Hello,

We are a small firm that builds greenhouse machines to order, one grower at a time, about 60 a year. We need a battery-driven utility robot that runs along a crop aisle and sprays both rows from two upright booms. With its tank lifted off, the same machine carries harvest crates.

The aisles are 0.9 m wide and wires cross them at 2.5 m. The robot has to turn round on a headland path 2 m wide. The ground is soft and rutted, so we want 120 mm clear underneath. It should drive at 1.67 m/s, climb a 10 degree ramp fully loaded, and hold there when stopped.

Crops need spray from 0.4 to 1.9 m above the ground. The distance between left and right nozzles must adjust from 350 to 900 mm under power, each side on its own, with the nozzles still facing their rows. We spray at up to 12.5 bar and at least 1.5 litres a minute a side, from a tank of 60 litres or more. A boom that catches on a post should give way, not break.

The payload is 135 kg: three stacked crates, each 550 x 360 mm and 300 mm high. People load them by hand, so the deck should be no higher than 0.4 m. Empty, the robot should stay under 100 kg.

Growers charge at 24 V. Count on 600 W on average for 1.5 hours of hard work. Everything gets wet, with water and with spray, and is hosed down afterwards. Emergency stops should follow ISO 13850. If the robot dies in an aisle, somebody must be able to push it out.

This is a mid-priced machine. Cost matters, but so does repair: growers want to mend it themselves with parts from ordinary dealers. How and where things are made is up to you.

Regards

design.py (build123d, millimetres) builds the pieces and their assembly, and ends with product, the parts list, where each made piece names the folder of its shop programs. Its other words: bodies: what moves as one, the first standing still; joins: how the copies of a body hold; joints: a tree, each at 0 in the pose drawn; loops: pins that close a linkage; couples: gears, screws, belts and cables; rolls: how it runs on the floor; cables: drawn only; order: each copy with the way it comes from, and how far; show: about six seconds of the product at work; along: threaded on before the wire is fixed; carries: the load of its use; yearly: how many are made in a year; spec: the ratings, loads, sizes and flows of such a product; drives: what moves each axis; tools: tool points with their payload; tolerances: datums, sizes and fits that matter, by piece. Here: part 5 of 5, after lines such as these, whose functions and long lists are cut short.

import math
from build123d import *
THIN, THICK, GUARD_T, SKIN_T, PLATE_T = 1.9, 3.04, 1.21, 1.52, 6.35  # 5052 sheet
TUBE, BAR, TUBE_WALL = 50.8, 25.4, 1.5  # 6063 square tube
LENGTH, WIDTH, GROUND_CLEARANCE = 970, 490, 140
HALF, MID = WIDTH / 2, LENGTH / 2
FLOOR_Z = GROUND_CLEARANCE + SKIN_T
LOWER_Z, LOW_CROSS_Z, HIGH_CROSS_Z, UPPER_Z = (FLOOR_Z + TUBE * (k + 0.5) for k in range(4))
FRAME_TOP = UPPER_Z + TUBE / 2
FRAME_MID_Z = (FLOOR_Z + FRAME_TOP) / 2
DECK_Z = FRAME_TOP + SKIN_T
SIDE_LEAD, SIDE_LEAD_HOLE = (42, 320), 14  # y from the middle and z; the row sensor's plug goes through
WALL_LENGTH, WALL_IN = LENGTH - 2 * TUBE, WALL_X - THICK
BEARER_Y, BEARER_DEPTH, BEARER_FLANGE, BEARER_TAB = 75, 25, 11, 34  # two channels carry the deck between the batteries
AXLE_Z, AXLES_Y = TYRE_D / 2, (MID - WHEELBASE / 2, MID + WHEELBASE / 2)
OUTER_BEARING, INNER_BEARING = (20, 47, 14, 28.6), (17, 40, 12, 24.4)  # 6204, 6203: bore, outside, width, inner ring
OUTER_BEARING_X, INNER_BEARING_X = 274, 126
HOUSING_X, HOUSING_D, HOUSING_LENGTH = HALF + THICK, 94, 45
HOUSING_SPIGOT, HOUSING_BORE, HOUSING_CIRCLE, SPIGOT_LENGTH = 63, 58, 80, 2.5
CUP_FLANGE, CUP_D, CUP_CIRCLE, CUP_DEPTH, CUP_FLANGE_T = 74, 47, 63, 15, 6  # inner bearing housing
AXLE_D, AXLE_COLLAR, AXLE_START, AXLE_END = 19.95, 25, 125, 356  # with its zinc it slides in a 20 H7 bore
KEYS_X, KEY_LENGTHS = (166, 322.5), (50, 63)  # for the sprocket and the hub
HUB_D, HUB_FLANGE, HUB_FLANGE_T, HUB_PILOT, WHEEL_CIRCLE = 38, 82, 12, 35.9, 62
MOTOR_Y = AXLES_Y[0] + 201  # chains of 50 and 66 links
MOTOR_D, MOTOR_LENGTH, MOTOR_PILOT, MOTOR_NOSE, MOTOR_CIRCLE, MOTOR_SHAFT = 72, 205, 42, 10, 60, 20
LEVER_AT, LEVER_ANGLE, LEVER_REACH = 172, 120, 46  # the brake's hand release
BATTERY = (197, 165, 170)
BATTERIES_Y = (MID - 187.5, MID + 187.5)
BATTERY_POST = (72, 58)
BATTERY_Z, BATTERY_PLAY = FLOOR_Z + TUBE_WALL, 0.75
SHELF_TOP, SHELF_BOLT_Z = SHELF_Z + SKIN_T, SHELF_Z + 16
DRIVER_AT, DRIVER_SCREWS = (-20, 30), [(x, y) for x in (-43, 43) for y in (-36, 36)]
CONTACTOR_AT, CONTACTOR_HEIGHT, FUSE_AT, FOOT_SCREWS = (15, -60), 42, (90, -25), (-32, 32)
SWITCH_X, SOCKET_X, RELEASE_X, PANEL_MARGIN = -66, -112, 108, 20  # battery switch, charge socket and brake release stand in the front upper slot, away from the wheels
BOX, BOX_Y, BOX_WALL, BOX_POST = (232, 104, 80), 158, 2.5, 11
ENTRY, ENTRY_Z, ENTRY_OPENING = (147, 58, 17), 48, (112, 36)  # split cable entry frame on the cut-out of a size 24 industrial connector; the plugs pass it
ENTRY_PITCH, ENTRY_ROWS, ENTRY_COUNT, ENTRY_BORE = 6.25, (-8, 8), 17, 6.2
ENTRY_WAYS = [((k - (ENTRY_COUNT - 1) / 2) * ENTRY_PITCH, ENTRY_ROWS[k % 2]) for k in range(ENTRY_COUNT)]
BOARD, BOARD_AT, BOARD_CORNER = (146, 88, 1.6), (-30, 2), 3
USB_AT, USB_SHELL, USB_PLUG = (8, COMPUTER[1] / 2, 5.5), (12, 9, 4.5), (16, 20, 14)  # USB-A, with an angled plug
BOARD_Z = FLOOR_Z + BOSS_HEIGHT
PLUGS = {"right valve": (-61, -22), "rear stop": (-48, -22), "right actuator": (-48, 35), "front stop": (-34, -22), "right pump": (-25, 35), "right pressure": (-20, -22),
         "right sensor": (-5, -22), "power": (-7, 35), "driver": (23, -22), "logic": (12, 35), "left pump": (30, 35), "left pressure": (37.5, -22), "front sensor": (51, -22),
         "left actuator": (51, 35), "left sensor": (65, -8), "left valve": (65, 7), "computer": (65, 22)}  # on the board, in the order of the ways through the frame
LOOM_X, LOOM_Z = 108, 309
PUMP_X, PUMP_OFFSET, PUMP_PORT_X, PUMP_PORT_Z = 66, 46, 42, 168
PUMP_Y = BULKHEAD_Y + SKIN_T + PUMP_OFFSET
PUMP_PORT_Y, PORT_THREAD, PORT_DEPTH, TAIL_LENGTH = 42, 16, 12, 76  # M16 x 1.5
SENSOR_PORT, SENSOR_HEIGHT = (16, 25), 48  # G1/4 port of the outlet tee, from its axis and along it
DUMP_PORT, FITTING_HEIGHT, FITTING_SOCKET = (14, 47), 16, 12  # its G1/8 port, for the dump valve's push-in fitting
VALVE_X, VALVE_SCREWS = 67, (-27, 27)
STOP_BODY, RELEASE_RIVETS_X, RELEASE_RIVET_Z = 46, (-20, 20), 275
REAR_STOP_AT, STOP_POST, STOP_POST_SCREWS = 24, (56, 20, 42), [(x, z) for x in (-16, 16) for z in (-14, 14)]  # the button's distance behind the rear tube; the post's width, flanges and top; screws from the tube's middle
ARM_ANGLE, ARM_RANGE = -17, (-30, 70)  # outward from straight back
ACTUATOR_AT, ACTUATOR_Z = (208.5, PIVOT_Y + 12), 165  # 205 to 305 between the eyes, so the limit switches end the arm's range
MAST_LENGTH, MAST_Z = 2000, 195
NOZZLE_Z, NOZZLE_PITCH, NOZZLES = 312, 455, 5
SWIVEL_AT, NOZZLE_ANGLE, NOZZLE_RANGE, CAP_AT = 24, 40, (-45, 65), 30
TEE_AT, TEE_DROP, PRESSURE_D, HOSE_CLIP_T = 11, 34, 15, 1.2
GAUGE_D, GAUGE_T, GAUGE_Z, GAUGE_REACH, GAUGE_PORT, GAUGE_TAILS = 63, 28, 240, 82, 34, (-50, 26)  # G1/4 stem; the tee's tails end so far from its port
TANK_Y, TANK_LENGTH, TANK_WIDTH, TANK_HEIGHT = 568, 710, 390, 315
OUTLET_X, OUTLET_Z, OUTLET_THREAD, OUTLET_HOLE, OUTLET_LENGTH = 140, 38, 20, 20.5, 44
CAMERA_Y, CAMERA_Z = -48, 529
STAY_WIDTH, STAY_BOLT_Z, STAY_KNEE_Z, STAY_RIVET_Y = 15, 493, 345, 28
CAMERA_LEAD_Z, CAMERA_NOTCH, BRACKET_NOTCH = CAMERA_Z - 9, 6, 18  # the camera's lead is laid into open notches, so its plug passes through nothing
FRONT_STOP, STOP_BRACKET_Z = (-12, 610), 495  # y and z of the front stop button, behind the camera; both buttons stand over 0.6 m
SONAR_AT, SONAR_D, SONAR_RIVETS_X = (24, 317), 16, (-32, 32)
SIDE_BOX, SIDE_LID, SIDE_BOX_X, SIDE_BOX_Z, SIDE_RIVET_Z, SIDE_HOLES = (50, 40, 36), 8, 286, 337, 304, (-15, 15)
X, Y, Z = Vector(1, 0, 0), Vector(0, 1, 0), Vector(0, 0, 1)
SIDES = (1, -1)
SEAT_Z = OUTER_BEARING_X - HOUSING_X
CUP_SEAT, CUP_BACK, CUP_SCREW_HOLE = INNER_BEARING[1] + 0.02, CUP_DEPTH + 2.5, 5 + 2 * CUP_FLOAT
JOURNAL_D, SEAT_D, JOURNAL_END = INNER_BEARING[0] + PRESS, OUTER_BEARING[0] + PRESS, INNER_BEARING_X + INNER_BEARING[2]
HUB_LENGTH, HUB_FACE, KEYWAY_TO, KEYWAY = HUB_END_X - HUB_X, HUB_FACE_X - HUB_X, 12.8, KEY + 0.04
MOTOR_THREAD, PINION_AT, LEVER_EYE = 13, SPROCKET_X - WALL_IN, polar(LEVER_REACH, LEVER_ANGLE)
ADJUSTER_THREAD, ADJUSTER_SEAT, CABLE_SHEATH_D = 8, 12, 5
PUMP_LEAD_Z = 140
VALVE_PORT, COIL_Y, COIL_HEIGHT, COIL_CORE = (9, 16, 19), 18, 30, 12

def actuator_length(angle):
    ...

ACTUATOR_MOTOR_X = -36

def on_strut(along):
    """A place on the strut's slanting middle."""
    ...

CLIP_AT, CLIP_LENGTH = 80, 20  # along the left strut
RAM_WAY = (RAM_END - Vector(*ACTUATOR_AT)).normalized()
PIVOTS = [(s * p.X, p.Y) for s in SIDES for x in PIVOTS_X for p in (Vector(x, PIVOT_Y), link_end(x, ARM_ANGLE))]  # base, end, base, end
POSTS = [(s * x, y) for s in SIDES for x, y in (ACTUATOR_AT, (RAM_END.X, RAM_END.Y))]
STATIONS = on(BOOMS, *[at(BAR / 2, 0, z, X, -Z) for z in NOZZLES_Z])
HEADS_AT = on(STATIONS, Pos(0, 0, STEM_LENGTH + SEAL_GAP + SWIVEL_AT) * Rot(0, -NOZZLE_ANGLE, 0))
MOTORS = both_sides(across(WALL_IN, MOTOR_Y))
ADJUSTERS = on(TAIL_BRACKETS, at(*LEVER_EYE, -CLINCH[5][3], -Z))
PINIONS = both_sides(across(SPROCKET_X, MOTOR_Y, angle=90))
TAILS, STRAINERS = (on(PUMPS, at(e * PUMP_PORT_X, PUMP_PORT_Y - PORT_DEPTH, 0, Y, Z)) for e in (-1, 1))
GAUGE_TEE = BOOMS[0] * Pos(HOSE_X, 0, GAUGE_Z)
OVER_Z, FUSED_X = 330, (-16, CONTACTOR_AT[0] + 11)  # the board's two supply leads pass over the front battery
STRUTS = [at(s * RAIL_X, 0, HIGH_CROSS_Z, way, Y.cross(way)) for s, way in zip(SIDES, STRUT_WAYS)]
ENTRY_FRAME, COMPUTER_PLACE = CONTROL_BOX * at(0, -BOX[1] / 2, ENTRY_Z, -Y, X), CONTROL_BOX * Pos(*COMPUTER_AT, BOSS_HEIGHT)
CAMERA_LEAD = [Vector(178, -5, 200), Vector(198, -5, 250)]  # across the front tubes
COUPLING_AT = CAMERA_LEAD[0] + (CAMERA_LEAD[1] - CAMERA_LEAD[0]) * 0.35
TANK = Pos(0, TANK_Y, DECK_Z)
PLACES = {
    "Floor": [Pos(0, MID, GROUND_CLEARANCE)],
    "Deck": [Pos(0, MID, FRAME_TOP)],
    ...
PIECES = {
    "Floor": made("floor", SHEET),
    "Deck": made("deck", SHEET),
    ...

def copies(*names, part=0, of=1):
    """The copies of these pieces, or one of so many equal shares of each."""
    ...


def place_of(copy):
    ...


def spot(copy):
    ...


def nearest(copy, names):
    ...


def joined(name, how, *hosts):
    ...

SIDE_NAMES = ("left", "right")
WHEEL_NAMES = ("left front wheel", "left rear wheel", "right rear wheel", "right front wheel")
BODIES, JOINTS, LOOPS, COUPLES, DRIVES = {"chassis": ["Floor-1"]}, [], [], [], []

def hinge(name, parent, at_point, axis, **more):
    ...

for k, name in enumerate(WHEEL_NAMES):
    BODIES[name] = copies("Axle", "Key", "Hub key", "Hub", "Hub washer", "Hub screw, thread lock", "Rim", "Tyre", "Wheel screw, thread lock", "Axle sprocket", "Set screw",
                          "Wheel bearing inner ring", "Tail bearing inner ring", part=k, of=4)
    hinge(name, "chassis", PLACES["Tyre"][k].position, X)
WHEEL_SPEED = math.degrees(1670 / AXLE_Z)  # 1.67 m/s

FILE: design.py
for k, (side, s) in enumerate(zip(SIDE_NAMES, SIDES)):
    n, driven = k + 1, WHEEL_NAMES[2 * k]
    BODIES[f"{side} motor"] = copies("Gearmotor shaft", "Motor sprocket", "Motor set screw", part=k, of=2)
    hinge(f"{side} motor", "chassis", PINIONS[k].position, X)
    COUPLES += [{"follows": f"{side} motor", "drive": driven, "between": [f"Motor sprocket-{n}", f"Axle sprocket-{2 * n - 1}"], "belt": f"Short chain-{n}"},
                {"follows": WHEEL_NAMES[2 * k + 1], "drive": f"{side} motor", "between": [f"Axle sprocket-{2 * n}", f"Motor sprocket-{n}"], "belt": f"Long chain-{n}"}]
    for m, chain in enumerate(("Short chain", "Long chain"), 2 * k + 1):
        idler = f"{side} {chain.lower()} idler"
        BODIES[idler] = [f"Idler-{m}"]
        hinge(idler, "chassis", spot(f"Idler-{m}"), X)
        COUPLES.append({"follows": idler, "drive": f"{side} motor", "between": [f"Idler-{m}", f"Motor sprocket-{n}"], "belt": f"{chain}-{n}"})
    # Three full crates tip it backward at 0.37 g, and half a tank that has run aft at 0.42 g. So the driver speeds up in 2 s (0.09 g), slows in 0.8 s (0.21 g)
    # and reverses at 0.5 m/s at most, and not at all with an arm more than 20 degrees out; a brake gives 48 N m, which is 0.22 g with the crates and 0.39 g with half a tank, and holds 220 kg on 12 degrees.
    DRIVES.append({"joint": driven, "by": [f"Gearmotor-{n}", f"Gearmotor shaft-{n}"], "rated": 78, "peak": 156, "speed": round(WHEEL_SPEED), "brake": True})

    arm, inner, boom, case, ram = (f"{side} {part}" for part in ("arm", "inner link", "boom", "actuator", "boom opening"))
    for body, link in ((arm, 2 * k), (inner, 2 * k + 1)):
        BODIES[body] = copies("Link tube", "Link strip", "Link spacer", "Link bolt", "Link nut", "Pivot bush", part=link, of=4)
    BODIES[boom] = (copies("End bar", "End sleeve", "Mast plate", "Plate rivet", "Mast", "Mast sleeve", "Mast cap", "Mast bolt", "Mast nut", "Mast elbow", "Mast tee", "Mast hose", "Ear clamp",
                           "Stem O-ring", "Inlet tee", "Inlet clamp", "Nozzle stem", "Nozzle seal", "Nozzle nut", "Nozzle body", "Hose clip", part=k, of=2)
                    + copies("Gauge tee", "Gauge clamp", "Pressure gauge", "Gauge dial") * (s > 0)
                    + copies("Bar sleeve", part=k, of=2)[4:]
                    + [f"{part}-{4 * k + j}" for part in ("Pivot sleeve", "Pivot cap", "Pivot bolt") for j in (2, 4)] + [f"Pivot nut-{3 * n}", f"Actuator post-{n}", f"Post clip-{2 * n}"])
    BODIES[case], BODIES[ram] = [f"Actuator-{n}"], [f"Actuator rod-{n}"]
    outer_base, outer_end, inner_base, inner_end = ((x, y, FRAME_MID_Z) for x, y in PIVOTS[4 * k:4 * k + 4])
    stroke = [round(actuator_length(a) - actuator_length(ARM_ANGLE), 1) for a in ARM_RANGE]
    JOINTS.append({"name": ram, "type": "slide", "on": case, "moves": ram, "at": (*POSTS[2 * k + 1], ACTUATOR_Z), "axis": (s * RAM_WAY.X, RAM_WAY.Y, 0), "range": stroke})
    hinge(case, "chassis", (*POSTS[2 * k], ACTUATOR_Z), Z * -s)
    hinge(arm, "chassis", outer_base, Z * -s)
    hinge(inner, "chassis", inner_base, Z * -s)
    hinge(boom, arm, outer_end, Z * s)
    LOOPS += [{"between": [inner, boom], "at": inner_end, "axis": (0, 0, 1)}, {"between": [ram, boom], "at": (*POSTS[2 * k + 1], ACTUATOR_Z), "axis": (0, 0, 1)}]
    # the actuator has no brake: its worm locks itself
    DRIVES.append({"joint": ram, "by": [f"Actuator-{n}", f"Actuator rod-{n}"], "rated": 750, "peak": 750, "speed": 10, "brake": True})
    for j in range(NOZZLES):
        m = k * NOZZLES + j + 1
        BODIES[f"{side} nozzle {j + 1}"] = [f"Nozzle swivel-{m}", f"Nozzle cap-{m}"]
        hinge(f"{side} nozzle {j + 1}", boom, HEADS_AT[m - 1].position, Y * -s, range=[a - NOZZLE_ANGLE for a in NOZZLE_RANGE], holds_by=[f"Nozzle body-{m}", f"Nozzle swivel-{m}"])

JOINS = (joined("Rail rivet nut", "crimp", "Upper rail left", "Upper rail right") + joined("Rear rivet nut", "crimp", "Rear upper tube")
         + joined("Cover rivet nut", "crimp", "Lower rail", "Upper rail left", "Upper rail right") + joined("Tail nut", "press", "Tail bracket") + joined("Cup pin", "press", "Bearing cup")
         + joined("Crush sleeve", "glue", "Front lower tube", "Front upper tube", "Rear lower tube", "Rear upper tube") + joined("Base sleeve", "glue", "Base bar")
         + joined("Bar sleeve", "glue", "Base bar", "End bar") + joined("End sleeve", "glue", "End bar") + joined("Mast sleeve", "glue", "Mast")  # retaining compound
         + joined("Floor nut", "press", "Floor") + joined("Shelf clinch nut", "press", "Shelf") + joined("Pump nut", "press", "Bulkhead") + joined("Cup nut", "press", "Inner wall")
         + joined("Bearer nut", "press", "Inner wall")
         + joined("Wheel bearing inner ring", "press", "Axle") + joined("Tail bearing inner ring", "press", "Axle") + joined("Camera plug", "press", "Vision computer")
         + [[clamp, host, "clamp"] for clamp, host in zip(copies("Hose clamp"), copies("Strainer", "Hose tail", "Tank outlet"))]
         + joined("Inlet clamp", "clamp", "Inlet tee") + joined("Gauge clamp", "clamp", "Gauge tee") + joined("Gauge tee", "clamp", "Hose clip")
         + joined("Battery pad", "glue", "Battery hold-down") + joined("Radio module", "glue", "Camera hood") + joined("Tie mount", "glue", "Camera plate")
         + [[bush, f"Link {'tube' if j % 3 < 2 else 'strip'}-{j // 6 + 1}", "press"] for j, bush in enumerate(copies("Pivot bush"))]
         + [[clamp, f"Mast hose-{j // 2 + 1}", "crimp"] for j, clamp in enumerate(copies("Ear clamp"))]
         + [[f"Mast hose-{j // 2 + 1}", nearest(clamp, ["Mast elbow", "Mast tee"]), "press"] for j, clamp in enumerate(copies("Ear clamp"))]
         + [[f"Mast cap-{n}", f"Mast-{n}", "press"] for n in (1, 2)]
         + [[f"Tank strap-{2 - j % 2}", locator, "linked"] for j, locator in enumerate(copies("Locator left", "Locator right"))]
         + [["Ratchet strap-1", f"Tie lug-{n}", "linked"] for n in (1, 3)] + [["Tank-1", "Deck-1", "rests"], ["Lead clip-1", "Camera strut-1", "snap"]])


# Order of assembly

def put(name, *moves, part=0, of=1, world=False, together=(), **more):
    """Steps for the copies of a piece: moves lead from its place outward, in its own axes unless world. A number is a move along its z."""
    steps = {}
    for copy in copies(name, part=part, of=of):
        number = copy.rpartition("-")[2]
        turn = Location() if world else Location((0, 0, 0), PLACES[name][int(number) - 1].orientation)
        path = tuple(tuple(round(v, 3) for v in (turn * Pos(m if isinstance(m, Vector) else Z * m)).position) for m in moves)
        steps.setdefault((path, number if together else ""), []).extend([copy, *[f"{other}-{number}" for other in together]])
    return [{"put": names, **({"path": path} if path else {}), **more} for (path, _), names in steps.items()]


def group(name, steps, *moves):
    return [{"group": name, "steps": steps}, {"put": [f"@{name}"], "path": [tuple(m) for m in moves]}]


def from_the_ends(name, first, axis, reach):
    """Into the open end of a tube, to each corner of the chassis."""
    outward = lambda place: axis * math.copysign(reach, (place.position - Vector(0, MID)).dot(axis))
    return [{"put": [copy], "path": [tuple(first)] * bool(first.length) + [tuple(outward(place))]} for copy, place in sorted(zip(copies(name), PLACES[name]), key=lambda pair: abs(pair[1].position.X))]


def side_frame(k):
    half = dict(part=k, of=2)
    return group(f"{SIDE_NAMES[k]} side", put("Lower rail", **half) + put("Side web", 40, **half) + put("Lower web rivet", 20, **half)
                 + put("Bearing housing", 30, **half) + put("Housing screw, thread lock", 80, **half), Z * 400)


def idler_set(k):
    """On the wall: the bolt, and on it the idler between its spacers."""
    quarter = dict(part=k, of=4)
    inboard, outboard = ("Short idler spacer", "Long idler spacer")[::1 - 2 * (k % 2)]
    return put("Idler bolt", 80, **quarter) + put(inboard, 75, **quarter) + put("Idler inner ring", 70, together=["Idler"], **quarter) + put(outboard, -60, **quarter)


def drive_wall(k):
    half = dict(part=k, of=2)
    tail = group(f"{SIDE_NAMES[k]} tail", put("Tail bracket", **half) + put("Tail nut", 8, **half) + put("Cable adjuster", 15, **half), X * -35 * SIDES[k])
    return tail[:1] + group(f"{SIDE_NAMES[k]} drive", put("Inner wall", **half) + put("Cup nut", 10, **half) + put("Bearer nut", 10, **half)
                            + put("Gearmotor", -60, together=["Gearmotor shaft"], **half) + put("Gearmotor screw, thread lock", 30, **half) + tail[1:]
                            + put("Motor sprocket", 40, **half) + put("Motor set screw", 20, **half) + idler_set(2 * k) + idler_set(2 * k + 1) + put("Chain guard", X * 30, **half)
                            + put("Guard rivet", 20, **half) + put("Wall grommet", 20, **half) + put("Loom clip", X * -20, **half) + put("Clip rivet", 20, **half), Z * 400)


def upper_rail(k):
    half = dict(part=k, of=2)
    return group(f"{SIDE_NAMES[k]} upper rail", put(f"Upper rail {SIDE_NAMES[k]}") + put("Idler fork", -20, **half) + put("Fork rivet", 20, **half), Z * 150)


def axle_sprockets(k):
    return put("Axle sprocket", Z * 45, X * 25 * SIDES[k], Z * 200, part=k, of=2, world=True)


def axle_set(k):
    quarter = dict(part=k, of=4)
    return group(f"axle {k + 1}", put("Axle", **quarter) + put("Wheel bearing inner ring", 100, together=["Wheel bearing outer ring"], **quarter)
                 + put("Key", X * 20, **quarter) + put("Hub key", X * 20, **quarter), X * (260 if k < 2 else -260))


def sensor_set(k):
    half = dict(part=k, of=2)
    return group(f"{SIDE_NAMES[k]} sensor", put("Sensor bracket", **half) + put("Row sensor", 30, **half) + put("Row sensor screw", 20, **half), X * 30 * SIDES[k])


def link_set(k):
    quarter = dict(part=k, of=4)
    tube_bushes, strip_bushes = ([c for j, c in enumerate(copies("Pivot bush", **quarter)) if (j % 3 == 2) == strip] for strip in (False, True))
    return group(f"link {k + 1}", put("Link tube", **quarter) + [{"put": tube_bushes[j::2], "path": [(0, 0, z)]} for j, z in enumerate((-20, 20))]
                 + put("Pivot sleeve", 40, **quarter) + put("Link spacer", 40, **quarter) + put("Link strip", 40, **quarter) + [{"put": strip_bushes, "path": [(0, 0, -10)]}]
                 + put("Link bolt", 80, **quarter) + put("Link nut", 20, **quarter), Y * 80)


def sleeved(bar, *moves):
    """A bar gets its sleeves on the bench."""
    sleeves = [copy for copy, host, how in JOINS if host == bar and how == "glue"]
    return group(f"{bar} with sleeves", [{"put": [bar]}] + [{"put": [copy], "path": [tuple(round(v, 3) for v in place_of(copy).z_axis.direction * 60)]} for copy in sleeves], *moves)


def arm_set(k):
    half = dict(part=k, of=2)
    return [step for bar in copies("Base bar", **half) for step in sleeved(bar, Y * 60)] + put("Base bolt", 110, **half) + put("Base nut", 15, **half)


def plate_set(k):
    half = dict(part=k, of=2)
    return group(f"{SIDE_NAMES[k]} actuator mount", put(f"Actuator plate {SIDE_NAMES[k]}") + put("Post screw", 30, **half) + put("Short post", -30, **half), Z * -30)


def end_set(k):
    half = dict(part=k, of=2)
    benches, fits = zip(*[sleeved(bar, Y * -30) for bar in copies("End bar", **half)])
    return [*benches] + group(f"{SIDE_NAMES[k]} end bracket", put("Mast plate", **half) + [*fits] + put("Plate rivet", 20, **half), Y * 60)


def hose_string(k):
    """From the foot up: a hose on the last barb, its two clamps, and the next tee."""
    branches = sorted(copies("Mast elbow", "Mast tee", part=k, of=2), key=lambda copy: spot(copy).Z)
    hoses, clamps = copies("Mast hose", part=k, of=2), copies("Ear clamp", part=k, of=2)
    steps = [{"put": branches[:1]}]
    for hose, lower, upper, branch in zip(hoses, clamps[::2], clamps[1::2], branches[1:]):
        steps += [{"put": [copy], "path": [(0, 0, rise)]} for copy, rise in ((hose, 30), (lower, NOZZLE_PITCH), (upper, 30), (branch, 30))]
    return group(f"{SIDE_NAMES[k]} hose string", steps, Z * MAST_LENGTH)


def boom_set(k):
    half, string = dict(part=k, of=2), hose_string(k)
    return string[:1] + group(f"{SIDE_NAMES[k]} mast", put("Mast", **half) + put("Mast sleeve", 30, **half) + string[1:] + put("Stem O-ring", 10, **half)
                              + put("Inlet tee", 20, **half) + put("Nozzle stem", 20, **half) + put("Mast cap", 20, **half) + put("Nozzle seal", 20, **half)
                              + put("Nozzle body", 20, together=["Nozzle nut", "Nozzle swivel"], **half) + put("Nozzle cap", 20, **half), Y * 60)


def panel_nut(k):
    return put("Panel nut", 50, part=k, of=len(PLACES["Panel nut"]))


def stop_set(k, holder, *moves):
    return group(f"stop {k + 1}", holder + put("Stop button", 60, part=k, of=2) + panel_nut(k + 2), *moves)


def each(steps_of, count):
    return [step for k in range(count) for step in steps_of(k)]


def through_the_neck(*names):
    return [{"put": [copy], "path": [(0, -30, 0), (-spot(copy).X, 30 + TANK_Y - spot(copy).Y, 60), (0, 0, 300)]} for copy in copies(*names)]


def under_the_neck(*names):
    return [{"put": [copy], "path": [(0, 0, -15), (-spot(copy).X, TANK_Y - spot(copy).Y, 0), (0, 0, 100)]} for copy in copies(*names)]


ORDER = (
    each(side_frame, 2) + put("Front lower tube", 300) + put("Rear lower tube", 300)
    + from_the_ends("Lower corner screw", Z * -14, Y, 50) + from_the_ends("Lower corner nut", Z * 12, X, 50)
    + put("Floor", -60) + put("Floor nut", 10) + put("Battery stop", 300) + put("Floor rivet", 20)
    + put("Front upper tube", 100) + put("Rear upper tube", 100) + put("Rear rivet nut", 20) + put("Crush sleeve", 60)
    + each(drive_wall, 2) + put("Wall rivet", 20) + put("Tail screw, thread lock", 20, part=0, of=2)
    + put("Ballast", -60) + put("Ballast screw, thread lock", 20)
    + each(axle_sprockets, 2) + each(axle_set, 4) + put("Circlip", 100) + put("Set screw", 30)
    + put("Tail bearing inner ring", -30, together=["Tail bearing outer ring"]) + put("Bearing cup", -30) + put("Cup screw", 20) + put("Cup pin", -20)
    + put("Short chain", in_place="wound") + put("Long chain", in_place="wound")  # laid on open, and closed with a joining link whose clip faces away from the other chain
    + each(upper_rail, 2)
    + from_the_ends("Upper corner screw", Z * 14, Y, 50) + from_the_ends("Upper corner nut", Z * -10, X, 50)
    + put("Rail rivet nut", 20) + put("Cover rivet nut", 20) + put("Rail grommet", 10) + put("Upper web rivet", 20) + put("Tie lug", X * 30) + put("Lug rivet", 20)
    + put("Idler washer", 20) + put("Idler nut", 20)  # each idler is lifted until its chain has 5 mm of slack, and clamped
    + put("Chain cover", 30) + put("Cover screw, thread lock", 20) + each(sensor_set, 2) + put("Bracket rivet", 20)
    + each(arm_set, 2)
    + put("Sonar plate", -20) + put("Collision sensor", 30) + put("Sonar nut", 30) + put("Sonar rivet", 20)
    + put("Camera strut", Y * -40) + put("Front bolt", 80) + from_the_ends("Front nut", Y * 15, X, 60) + put("Lead clip", Y * 20) + put("Camera stay", Y * -80)
    + group("camera", put("Camera hood") + put("Radio module", -30) + put("Camera", -40) + put("Camera plate", -20) + put("Hood screw", 20), Z * 90) + stop_set(1, put("Stop bracket"), Y * 3, Z * 260)
    + put("Camera bolt", 30) + put("Stay bolt", 30) + from_the_ends("Camera nut", Y * 15, X, 60) + put("Stay rivet", 20) + put("Tie mount", 20)
    + group("bulkhead", put("Bulkhead") + put("Pump nut", 10) + put("Grommet", 20, part=1, of=2), Z * 220) + put("Bulkhead rivet", 20)
    + put("Pump", Y * 8, Z * 220) + put("Pump screw", 20) + put("Strainer", 130) + put("Hose tail", 130) + put("Pressure sensor", 30) + each(lambda k: put("Hose clamp", -130, part=k, of=3), 2)
    + put("Dump valve", Y * 60, together=["Dump valve coil"]) + put("Valve screw", 30) + put("Tube fitting", 20)
    + group("power shelf", put("Shelf") + put("Shelf clinch nut", 10) + put("Grommet", 20, part=0, of=2) + put("Wheel driver", 30) + put("Contactor", 30)
            + put("Main fuse", 30) + put("Shelf screw", 30), Z * 120) + put("Shelf bolt", 20) + [{"put": copies("Shelf nut", part=k, of=2), "path": [(28 * s, 0, 0), (0, 0, 120)]} for k, s in enumerate(SIDES)]
    + put("Tail screw, thread lock", 20, part=1, of=2)
    + group("control box", put("Control box") + put("Cable entry frame", 20) + put("Frame screw", 30) + put("Frame nut", 15) + put("Box vent", 15) + put("Vent nut", 15)
            + put("Control board", 90) + put("Vision computer", Z * 8, Y * 10, Z * 90) + put("Board screw", 80), Z * 220) + put("Box screw, thread lock", 30)
    + put("Camera plug", Y * 10, Z * 90) + put("Box gasket", 20) + put("Box lid", 20) + put("Lid screw", 20)  # the leads are plugged in before the lid goes on
    + group("switches", put("Switch panel") + put("Battery switch", 60) + put("Charge socket", 60) + panel_nut(0) + panel_nut(1), Z * 100) + put("Panel rivet", 20, part=0, of=2)
    + group("brake release", put("Release plate") + put("Brake release", 60) + panel_nut(4), Z * 100) + put("Panel rivet", 20, part=1, of=2)
    + put("Battery", 220) + each(lambda k: group(f"hold-down {k + 1}", put("Battery hold-down", part=k, of=2) + put("Battery pad", -200, part=k, of=2), Z * 220), 2) + put("Hold-down screw, thread lock", 30)
    + each(link_set, 4) + each(end_set, 2) + put("Pivot cap", 20) + put("Pivot bolt", 110) + each(plate_set, 2) + put("Pivot nut", 25)
    + put("Actuator post", -30) + put("Actuator", Z * -60, world=True, together=["Actuator rod"]) + put("Post clip", X * -20)
    + put("Hub", 90) + put("Hub washer", 10) + put("Hub screw, thread lock", 30) + put("Rim", 120, together=["Tyre"]) + put("Wheel screw, thread lock", 30)
    + put("Deck bearer", 60) + put("Bearer screw, thread lock", 20)  # after the leads are laid
    + put("Deck", Y * 30, Z * 90, X * 700) + put("Deck screw, thread lock", 20)
    + stop_set(0, put("Stop post") + put("Stop post grommet", 20), Y * 60) + put("Stop post screw, thread lock", 20)
    + put("Locator left", 30) + put("Locator right", 30) + put("Locator sleeve", 20) + put("Locator washer", 20) + put("Locator screw", 30)
    + group("tank", put("Tank") + put("Tank outlet", 30) + through_the_neck("Outlet nut", "Pick-up") + put("Filler neck", 20) + put("Neck screw", 50)
            + under_the_neck("Neck washer", "Neck nut") + put("Tank lid", 40), Z * 100)
    + put("Strap buckle", X * 40) + put("Tank strap", in_place="threaded") + put("Ratchet", X * 40) + put("Ratchet strap", in_place="threaded")
    + each(boom_set, 2) + put("Inlet clamp", -30) + put("Hose clip", Y * 40, part=1, of=2)
    + group("gauge", put("Gauge tee") + put("Hose clip", -50, part=0, of=2) + put("Gauge clamp", -30) + put("Pressure gauge", X * 30, together=["Gauge dial"]), Y * 60)
    + put("Mast bolt", 80) + put("Mast nut", 15) + put("Strainer cap", 40) + put("Hose clamp", -30, part=2, of=3)
    + put("Power lead fuse", in_place="threaded") + put("Logic lead fuse", in_place="threaded") + put("Lead coupling", in_place="threaded"))


# Cables and hoses

def lead(d, finish, *corners, radius=None, ends_on=("chassis", 0)):
    """Straight runs between corners, rounded to three diameters or more; ends_on names the body that carries the last points, and how many."""
    corners = [Vector(c) for c in corners]
    ways = [(b - a).normalized() for a, b in zip(corners, corners[1:])]
    points = [(corners[0], ways[0])]
    for corner, before, after in zip(corners[1:], ways, ways[1:]):
        r, half = radius or 3.2 * d, math.radians(before.get_angle(after)) / 2
        if half > 0.005:
            middle = corner + (after - before).normalized() * r * (1 / math.cos(half) - 1)
            points += [(corner - before * r * math.tan(half), before), *[(middle, (before + after).normalized())] * (half > 0.4), (corner + after * r * math.tan(half), after)]
    points.append((corners[-1], ways[-1]))
    rounded = lambda v, digits: [round(n, digits) for n in v]
    return {"d": d, "finish": finish,
            "through": [[ends_on[0] if k >= len(points) - ends_on[1] else "chassis", rounded(p, 2), rounded(way, 4)] for k, (p, way) in enumerate(points)]}


BLACK, RED, BLUE, GREY, ORANGE = "black rubber", "#b02018 rubber", "#2a5fc0 rubber", "grey rubber", "#f07a1e rubber"
SENSOR_D, SIGNAL_D, LOAD_D, BATTERY_D, MOTOR_LEAD_D, TUBING_D, SUCTION_D = 3, 4, 6, 7, 8, 6, 14
ENTRY_Y, RISE_Y = BOX_Y - BOX[1] / 2, 63
LANES = {"valve": (LOOM_X + 7, LOOM_Z + 5), "actuator": (LOOM_X - 1, LOOM_Z + 5), "pump": (LOOM_X - 1, LOOM_Z - 3), "stop": (LOOM_X + 7, LOOM_Z - 3),
         "pressure": (LOOM_X + 3, LOOM_Z - 7)}
POST_TOP = BATTERY_Z + BATTERY[2] + 6
FRONT_POSTS_Y, REAR_POSTS_Y = BATTERIES_Y[0] + BATTERY_POST[1], BATTERIES_Y[1] - BATTERY_POST[1]
LUG_Z, CONTACTOR_Z, FUSE_Z, TERMINAL_Z = (z + BATTERY_D / 2 for z in (POST_TOP, SHELF_TOP + CONTACTOR_HEIGHT, SHELF_TOP + 34, SHELF_TOP + 11))
DRIVER_X, DRIVER_Y, CONTACTOR_Y, FUSE_X, FUSE_Y = DRIVER_AT[0], MID + DRIVER_AT[1], MID + CONTACTOR_AT[1], FUSE_AT[0], MID + FUSE_AT[1]
LIVE_X, LOAD_X, PANEL_Y = CONTACTOR_AT[0] + 11, CONTACTOR_AT[0] - 11, TUBE + 40
MOTOR_TAIL_X = WALL_IN - MOTOR_LENGTH
UNDER_Z = FRAME_TOP - BEARER_DEPTH - 11  # leads pass under the deck's bearers

def plug_at(name):
    return Vector(BOARD_AT[0] + PLUGS[name][0], BOX_Y + BOARD_AT[1] + PLUGS[name][1], BOARD_Z + BOARD[2] + 8)


def through_frame(k, start):
    """Up from a plug, and out through a way of the entry frame."""
    x, z = ENTRY_WAYS[k][0], FLOOR_Z + ENTRY_Z + ENTRY_WAYS[k][1]
    return [start, (start.X, start.Y, z), (x, ENTRY_Y + 11, z), (x, RISE_Y, z)]


def from_board(name):
    return through_frame(list(PLUGS).index(name), plug_at(name))


def aft(name, x, z):
    """Up before the control box, and back over it to the lane at x, z."""
    start = from_board(name)
    return [*start, (start[-1][0], RISE_Y, min(z - 70, 252)), (x, 185, z)]


def dip(x, z, *ends):
    """Down from the height z over a battery to pass under a bearer: -1 is the front one, 1 the rear one."""
    return [(x, MID + e * (BEARER_Y + ahead), height) for e in ends for ahead, height in ((36, z), (6, UNDER_Z))[::-e]]


def side_leads(side, s):
    valve, actuator, pump, pressure = ((s * x, z) for x, z in (LANES[name] for name in ("valve", "actuator", "pump", "pressure")))
    coil_z, pump_z = HIGH_CROSS_Z - 10, PUMP_PORT_Z + PUMP_LEAD_Z
    case = PLACES["Actuator"][SIDES.index(s)]
    entry, before = ((case * Pos(ACTUATOR_MOTOR_X - 19 - out, 30)).position for out in (0, 32))
    sensor = from_board(f"{side} sensor")
    lead_y, floor_z = MID + s * SIDE_LEAD[0], FLOOR_Z + 3
    top = (PLACES["Pressure sensor"][SIDES.index(s)] * Pos(0, 0, SENSOR_HEIGHT)).position
    return [
        lead(SIGNAL_D, BLACK, *aft(f"{side} valve", *valve), (valve[0], LENGTH + COIL_Y, valve[1]), (valve[0], LENGTH + COIL_Y, coil_z), (s * (VALVE_X + 19), LENGTH + COIL_Y, coil_z)),
        lead(LOAD_D, BLACK, *aft(f"{side} pump", *pump), (pump[0], PUMP_Y + 62, pump[1]), (s * PUMP_X, PUMP_Y + 62, pump_z), (s * PUMP_X, PUMP_Y + 40, pump_z)),
        lead(LOAD_D, BLACK, *aft(f"{side} actuator", *actuator), (actuator[0], before.Y, actuator[1]), before, entry, ends_on=(f"{side} actuator", 2)),
        lead(SENSOR_D, GREY, *aft(f"{side} pressure", *pressure), (pressure[0], top.Y, pressure[1]), *[(x, top.Y, top.Z + 30) for x in (pressure[0], top.X) if s > 0], top),
        lead(SIGNAL_D, RED if s > 0 else BLUE, *sensor, (s * 52, 14, floor_z + 8), (s * 105, 24, floor_z), (s * 124, 80, floor_z), (s * 127, 240, 300), (s * 127, 400, 304),
             (s * 119, lead_y, SIDE_LEAD[1]), (s * 262, lead_y, SIDE_LEAD[1]), (s * (SIDE_BOX_X + 20), lead_y, SIDE_BOX_Z - 6), (s * (SIDE_BOX_X + 20), MID + s * SIDE_BOX[0] / 2, SIDE_BOX_Z - 6))]


def dump_tubes():
    """Nylon tube 6 x 4 for 20 bar, pushed home in its fittings: a valve lets a boom's pressure back from its pump's outlet tee into the strainer, and so to the tank."""
    ends = [(place * Pos(0, 0, FITTING_HEIGHT - FITTING_SOCKET)).position for place in PLACES["Tube fitting"]]
    rise_y = ends[3].Y
    return [lead(TUBING_D, "clear", start, start + Z * 24, (port.X, rise_y, 270), (port.X, rise_y, 328), (port.X, port.Y, 328), port) for start, port in zip(ends[:4], ends[4:])]


def release_cable(k, *way):
    """The sheath from the handle to a tail bracket, and the wire on to the brake's lever."""
    seat, lever = (ADJUSTERS[k] * Pos(0, 0, ADJUSTER_SEAT)).position, (MOTORS[k] * Pos(*LEVER_EYE, -LEVER_AT)).position
    x = RELEASE_X - 4 * SIDES[k]
    return [lead(CABLE_SHEATH_D, BLACK, *from_panel(x, 0, 30), *way, (way[-1][0], seat.Y, seat.Z), seat, radius=32), lead(1.5, "stainless steel", seat, lever)]


def motor_lead(d, finish, y, rise_x, *end):
    return lead(d, finish, (math.copysign(MOTOR_TAIL_X, rise_x), y, AXLE_Z), (rise_x, y, AXLE_Z), (rise_x, y, TERMINAL_Z), *[(u, v, TERMINAL_Z) for u, v in end])


def from_panel(x, up, back):
    """Straight back from a terminal of the battery switch or the charge socket."""
    return [(x, PANEL_Y, UPPER_Z + up), (x, PANEL_Y + back, UPPER_Z + up)]


def suction_hose(s, *loop):
    start, end = (TANK * Pos(s * OUTLET_X, TANK_LENGTH / 2 + OUTLET_LENGTH, OUTLET_Z)).position, (STRAINERS[SIDES.index(s)] * Pos(0, 0, TAIL_LENGTH)).position
    return lead(SUCTION_D, BLACK, start, start + Y * 70, *loop, (end.X, LENGTH + 10, end.Z), end)


def pressure_hose(side, s, tail, *loop):
    x = s * PUMP_X - PUMP_PORT_X
    return lead(PRESSURE_D, ORANGE, (x, PUMP_Y + PUMP_PORT_Y - PORT_DEPTH + TAIL_LENGTH, PUMP_PORT_Z), (x, LENGTH + 25, PUMP_PORT_Z), *loop, (tail.X, tail.Y, 150), tail, radius=62, ends_on=(f"{side} boom", 2))


INLETS = [(station * Pos(TEE_DROP, 0, TEE_AT)).position for station in STATIONS[::NOZZLES]]
GAUGE_ENDS = [(GAUGE_TEE * Pos(0, 0, z)).position for z in GAUGE_TAILS]
USB_LEAD, COMPUTER_PORT = ((COMPUTER_PLACE * Pos(p)).position for p in (Vector(USB_AT) + (0, 12, USB_PLUG[2] - 4), (-10, USB_AT[1] - 7, 9)))
BEHIND_STRUT = [(STRUTS[0] * on_strut(along) * Pos(0, THICK / 2 + 2.4)).position for along in (CLIP_AT - 15, 235)]
STOP_LANE = (-LANES["stop"][0], LANES["stop"][1])

# Rails and what hangs on them
#   24 V battery, 2 x 12.8 V 50 Ah lithium iron phosphate in series: 80 A fuse, then the battery switch; the charge socket joins between the two. All 10 mm2.
#     The socket's third contact inhibits the wheel driver while a charger is plugged in.
#   24 V drive rail, behind the contactor, 77 A with everything at its rating:
#     wheel driver, set to draw 2 x 40 A at most: each gearmotor's phases (33 A, 66 A at the peak, 3 x 6 mm2), and its Hall sensors, encoder, brake and release switch (a second lead)
#     control board, "power" lead, 15 A fuse at the contactor, minus core on to the battery: pumps 3.5 A and dump valves 0.2 A on low-side switches, actuators 2 A on bridges
#   24 V logic rail, behind the switch, 1.4 A, "logic" lead, 3 A fuse at the contactor: the board's converter, the vision computer, and both stop channels.
#     Each stop button has a contact in both. Channel 1 feeds the contactor's coil and precharges the drive rail through a resettable fuse; the board reads that rail, and so finds a welded contact.
#     Channel 2 feeds the wheel driver's enable input and the brake coils, by the "driver" lead: the bridges go off and the brakes fall in, whatever the contactor does.
#     The board also opens the contactor on the phone's stop, or when the radio link is lost.
#   With no power at all, the handle in the front slot lifts both brakes by cable, and the robot can be pushed; the levers' switches then inhibit the wheel driver.
#   5 V, 0.5 A, from the board's converter: controller, three range sensors, two pressure sensors, two potentiometers. Camera and radio hang on the computer's USB.
CABLES = [
    lead(BATTERY_D, BLACK, (-BATTERY_POST[0], FRONT_POSTS_Y, LUG_Z), *dip(-BATTERY_POST[0], LUG_Z, -1, 1), (-BATTERY_POST[0], REAR_POSTS_Y, LUG_Z)),
    lead(BATTERY_D, RED, (BATTERY_POST[0], FRONT_POSTS_Y, LUG_Z), (BATTERY_POST[0] + 8, 384, LUG_Z), (FUSE_X, 415, FUSE_Z), (FUSE_X, FUSE_Y - 15, FUSE_Z)),
    lead(BATTERY_D, RED, *from_panel(SWITCH_X + 5, 4.5, 30), (50, PANEL_Y + 30, OVER_Z), *dip(50, OVER_Z, -1), (50, FUSE_Y + 15, FUSE_Z), (FUSE_X, FUSE_Y + 15, FUSE_Z)),
    lead(BATTERY_D, RED, *from_panel(SWITCH_X - 5, 4.5, 42), (40, PANEL_Y + 42, OVER_Z), (40, 374, OVER_Z), (40, 404, CONTACTOR_Z), (LIVE_X, CONTACTOR_Y, CONTACTOR_Z)),
    lead(BATTERY_D, RED, (LOAD_X, CONTACTOR_Y, CONTACTOR_Z), (-44, CONTACTOR_Y, CONTACTOR_Z), (-44, DRIVER_Y - 36, TERMINAL_Z)),
    lead(BATTERY_D, BLACK, (BATTERY_POST[0], REAR_POSTS_Y, LUG_Z), (50, 582, LUG_Z), (0, 577, TERMINAL_Z), (0, DRIVER_Y + 36, TERMINAL_Z)),
    lead(BATTERY_D, RED, *from_panel(SOCKET_X + 5, -4.5, 23), *from_panel(SWITCH_X + 5, -4.5, 23)[::-1]),
    lead(BATTERY_D, BLACK, *from_panel(SOCKET_X - 5, 4.5, 30), (-92, 170, OVER_Z), *dip(-92, OVER_Z, -1, 1), (-92, REAR_POSTS_Y + 24, OVER_Z),
         (BATTERY_POST[0], REAR_POSTS_Y, LUG_Z + 7)),
    lead(SIGNAL_D, GREY, *from_panel(SOCKET_X + 5, 4.5, 26), (-83, 165, OVER_Z), *dip(-83, OVER_Z, -1), (-83, DRIVER_Y + 20, UNDER_Z), (-83, DRIVER_Y + 20, TERMINAL_Z), (DRIVER_X - 37, DRIVER_Y + 20, TERMINAL_Z)),
    motor_lead(MOTOR_LEAD_D, BLACK, MOTOR_Y - 4, -106, (-98, DRIVER_Y - 8), (DRIVER_X - 37, DRIVER_Y - 8)),
    motor_lead(5, GREY, MOTOR_Y + 4, -93, (-82, DRIVER_Y - 24), (DRIVER_X - 37, DRIVER_Y - 24)),
    motor_lead(MOTOR_LEAD_D, BLACK, LENGTH - MOTOR_Y + 5, 101, (DRIVER_X + 37, LENGTH - MOTOR_Y + 5)),
    motor_lead(5, GREY, LENGTH - MOTOR_Y - 6, 101, (DRIVER_X + 37, LENGTH - MOTOR_Y - 6)),
    lead(LOAD_D, BLACK, *aft("power", FUSED_X[0], OVER_Z), *dip(FUSED_X[0], OVER_Z, -1), (LOAD_X, CONTACTOR_Y, CONTACTOR_Z + 6.5)),
    lead(LOAD_D, GREY, *aft("logic", LIVE_X, OVER_Z), *dip(LIVE_X, OVER_Z, -1), (LIVE_X, CONTACTOR_Y, CONTACTOR_Z + 6.5)),
    lead(SIGNAL_D, BLACK, (FUSED_X[0] - 5, 366, OVER_Z), *dip(FUSED_X[0] - 6, OVER_Z, -1), (FUSED_X[0] - 6, 440, UNDER_Z + 2), *dip(BATTERY_POST[0] + 8, OVER_Z, 1),
         (BATTERY_POST[0] + 6, REAR_POSTS_Y, LUG_Z + 3)),
    lead(SIGNAL_D, GREY, *aft("driver", -4, OVER_Z - 5), (-32, 310, OVER_Z - 5), (-32, 384, OVER_Z - 5), (-32, 410, TERMINAL_Z), (-32, DRIVER_Y - 36, TERMINAL_Z)),
    lead(SIGNAL_D, GREY, *aft("rear stop", *STOP_LANE), (STOP_LANE[0], 868, STOP_LANE[1]), (STOP_LANE[0], 895, 292), (-24, 895, 292), (0, 895, UPPER_Z), (0, LENGTH + REAR_STOP_AT, UPPER_Z), (0, LENGTH + REAR_STOP_AT, FRONT_STOP[1] - STOP_BODY)),
    lead(SIGNAL_D, GREY, *from_board("front stop"), (ENTRY_WAYS[3][0], RISE_Y, 262), (-16, RISE_Y, 304), (-16, -6, 306), (0, FRONT_STOP[0], STAY_KNEE_Z),
         (0, FRONT_STOP[0], FRONT_STOP[1] - STOP_BODY)),
    lead(SIGNAL_D, GREY, *from_board("front sensor"), (SONAR_AT[0], RISE_Y, 262), (SONAR_AT[0], 92, 290), (SONAR_AT[0], 92, SONAR_AT[1]), (SONAR_AT[0], TUBE + 18, SONAR_AT[1])),
    lead(SIGNAL_D, GREY, plug_at("computer"), plug_at("computer") + Z * 16, (COMPUTER_PORT.X, COMPUTER_PORT.Y, plug_at("computer").Z + 16), COMPUTER_PORT),
    lead(SIGNAL_D, BLACK, *through_frame(ENTRY_COUNT - 1, USB_LEAD), (112, 26, 152), (168, -4, 160), CAMERA_LEAD[0], COUPLING_AT),
    lead(SIGNAL_D, BLACK, COUPLING_AT, CAMERA_LEAD[1], (176, -2.2, 294), *BEHIND_STRUT, (24, -30, 486), (14, -28, 510), (0, -36, CAMERA_LEAD_Z), (0, CAMERA_Y - THICK, CAMERA_LEAD_Z)),
    lead(2, BLACK, *[(PLACES["Radio module"][0] * Pos(0, -down)).position for down in (3, 8)]),
    *side_leads("left", 1), *side_leads("right", -1), *dump_tubes(),
    *release_cable(0, (104, 190, 252), (-114, 190, 250)), *release_cable(1, (114, 200, 252), (120, 400, 248)),
    suction_hose(1, (78, 1085, 290), (50, 1085, 140)),
    suction_hose(-1, (-88, 1095, 310), (-45, 1095, 190)),
    pressure_hose("left", 1, GAUGE_ENDS[0], (-40, 1150, 155), (-42, 1290, 120), (50, 1335, 95), (140, 1290, 100)),
    lead(PRESSURE_D, ORANGE, GAUGE_ENDS[1], INLETS[0], ends_on=("left boom", 2)),
    pressure_hose("right", -1, INLETS[1], (-35, 1105, 130), (10, 1210, 100), (-5, 1300, 80), (-80, 1345, 75), (-155, 1295, 100)),
]

product = {
    "name": "Greenhouse spraying and carrying robot",
    "yearly": 60,
    "pieces": PIECES,
    "bodies": BODIES,
    "joins": JOINS,
    "joints": JOINTS,
    "loops": LOOPS,
    "couples": COUPLES,
    "drives": DRIVES,
    "rolls": {"along": (0, -1, 0), "wheels": [[name, f"Tyre-{k + 1}"] for k, name in enumerate(WHEEL_NAMES)]},
    "tools": [{"on": "Deck-1", "at": (0, MID, DECK_Z), "payload_kg": 135}],
    "carries": [{"on": ["Deck-1"], "newtons": 1325}],
    "cables": CABLES,
    "order": ORDER,
    "show": [{"move": {"roll": 500}, "seconds": 1.5},
             {"move": {"left boom opening": 83, "right boom opening": 83}, "seconds": 1.5},
             {"move": {"roll": 1100}, "seconds": 1.5},
             {"move": {"left boom opening": -14, "right boom opening": 40}, "seconds": 1},
             {"move": {"left boom opening": 0, "right boom opening": 0, "roll": 0}, "seconds": 1.5}],
    "tolerances": {
        "Bearing housing": {"general": "ISO 2768-mK", "datums": [(HOUSING_D / 2 - 3, 3, 0), (HOUSING_SPIGOT / 2, 0, -1)],
                            "features": [{"at": (OUTER_BEARING[1] / 2, 0, SEAT_Z + 5), "size": "H7", "position": 0.05, "ra": 1.6}]},
        "Bearing cup": {"general": "ISO 2768-mK", "datums": [(CUP_FLANGE / 2 - 3, 0, 0), (CUP_D / 2, 0, 1)],
                        "features": [{"at": (CUP_SEAT / 2, 0, -5), "size": "H7", "position": 0.05, "ra": 1.6}]},
        "Axle": {"general": "ISO 2768-mK", "datums": [(0, AXLE_COLLAR / 2 - 1, OUTER_BEARING_X - AXLE_START), (0, SEAT_D / 2, OUTER_BEARING_X + 5 - AXLE_START)],
                 "features": [{"at": (0, d / 2, x + 5 - AXLE_START), "size": "js6", "ra": 0.8} for d, x in ((JOURNAL_D, INNER_BEARING_X), (SEAT_D, OUTER_BEARING_X))]
                 + [{"at": (0, AXLE_D / 2, x - AXLE_START), "size": "h7", "ra": 1.6} for x in KEYS_X]},
        "Hub": {"general": "ISO 2768-mK", "datums": [(HUB_FLANGE / 2 - 3, 0, HUB_FACE), (0, HUB_PILOT / 2, HUB_FACE + 2)],
                "features": [{"at": (0, OUTER_BEARING[0] / 2, HUB_LENGTH / 2), "size": "H7", "ra": 1.6}]},
        "together": [["Bearing cup", "Inner wall"]],
    },
    # the watts are a mean for hard work
    "spec": {"size": [780, 1300, 2200], "grams": 75000, "volts": 24, "watts": 600, "run_hours": 1.5, "use": "vehicle, outdoor, wet",
             "loads": [{"in": "Mast hose-1", "bar": 12.5}, {"in": "Mast tee-1", "bar": 12.5}, {"joint": "left front wheel", "newton_metres": 156}, {"joint": "left boom opening", "newtons": 750}],
             "flows": [{"of": "water", "bar": 12.5, "in": tuple((STATIONS[k] * Pos(TEE_DROP - 3, 0, TEE_AT)).position),
                        "out": tuple((HEADS_AT[k + NOZZLES - 1] * Pos(0, 0, CAP_AT + 12)).position), "bore": 3} for k in (0, NOZZLES)]},
}
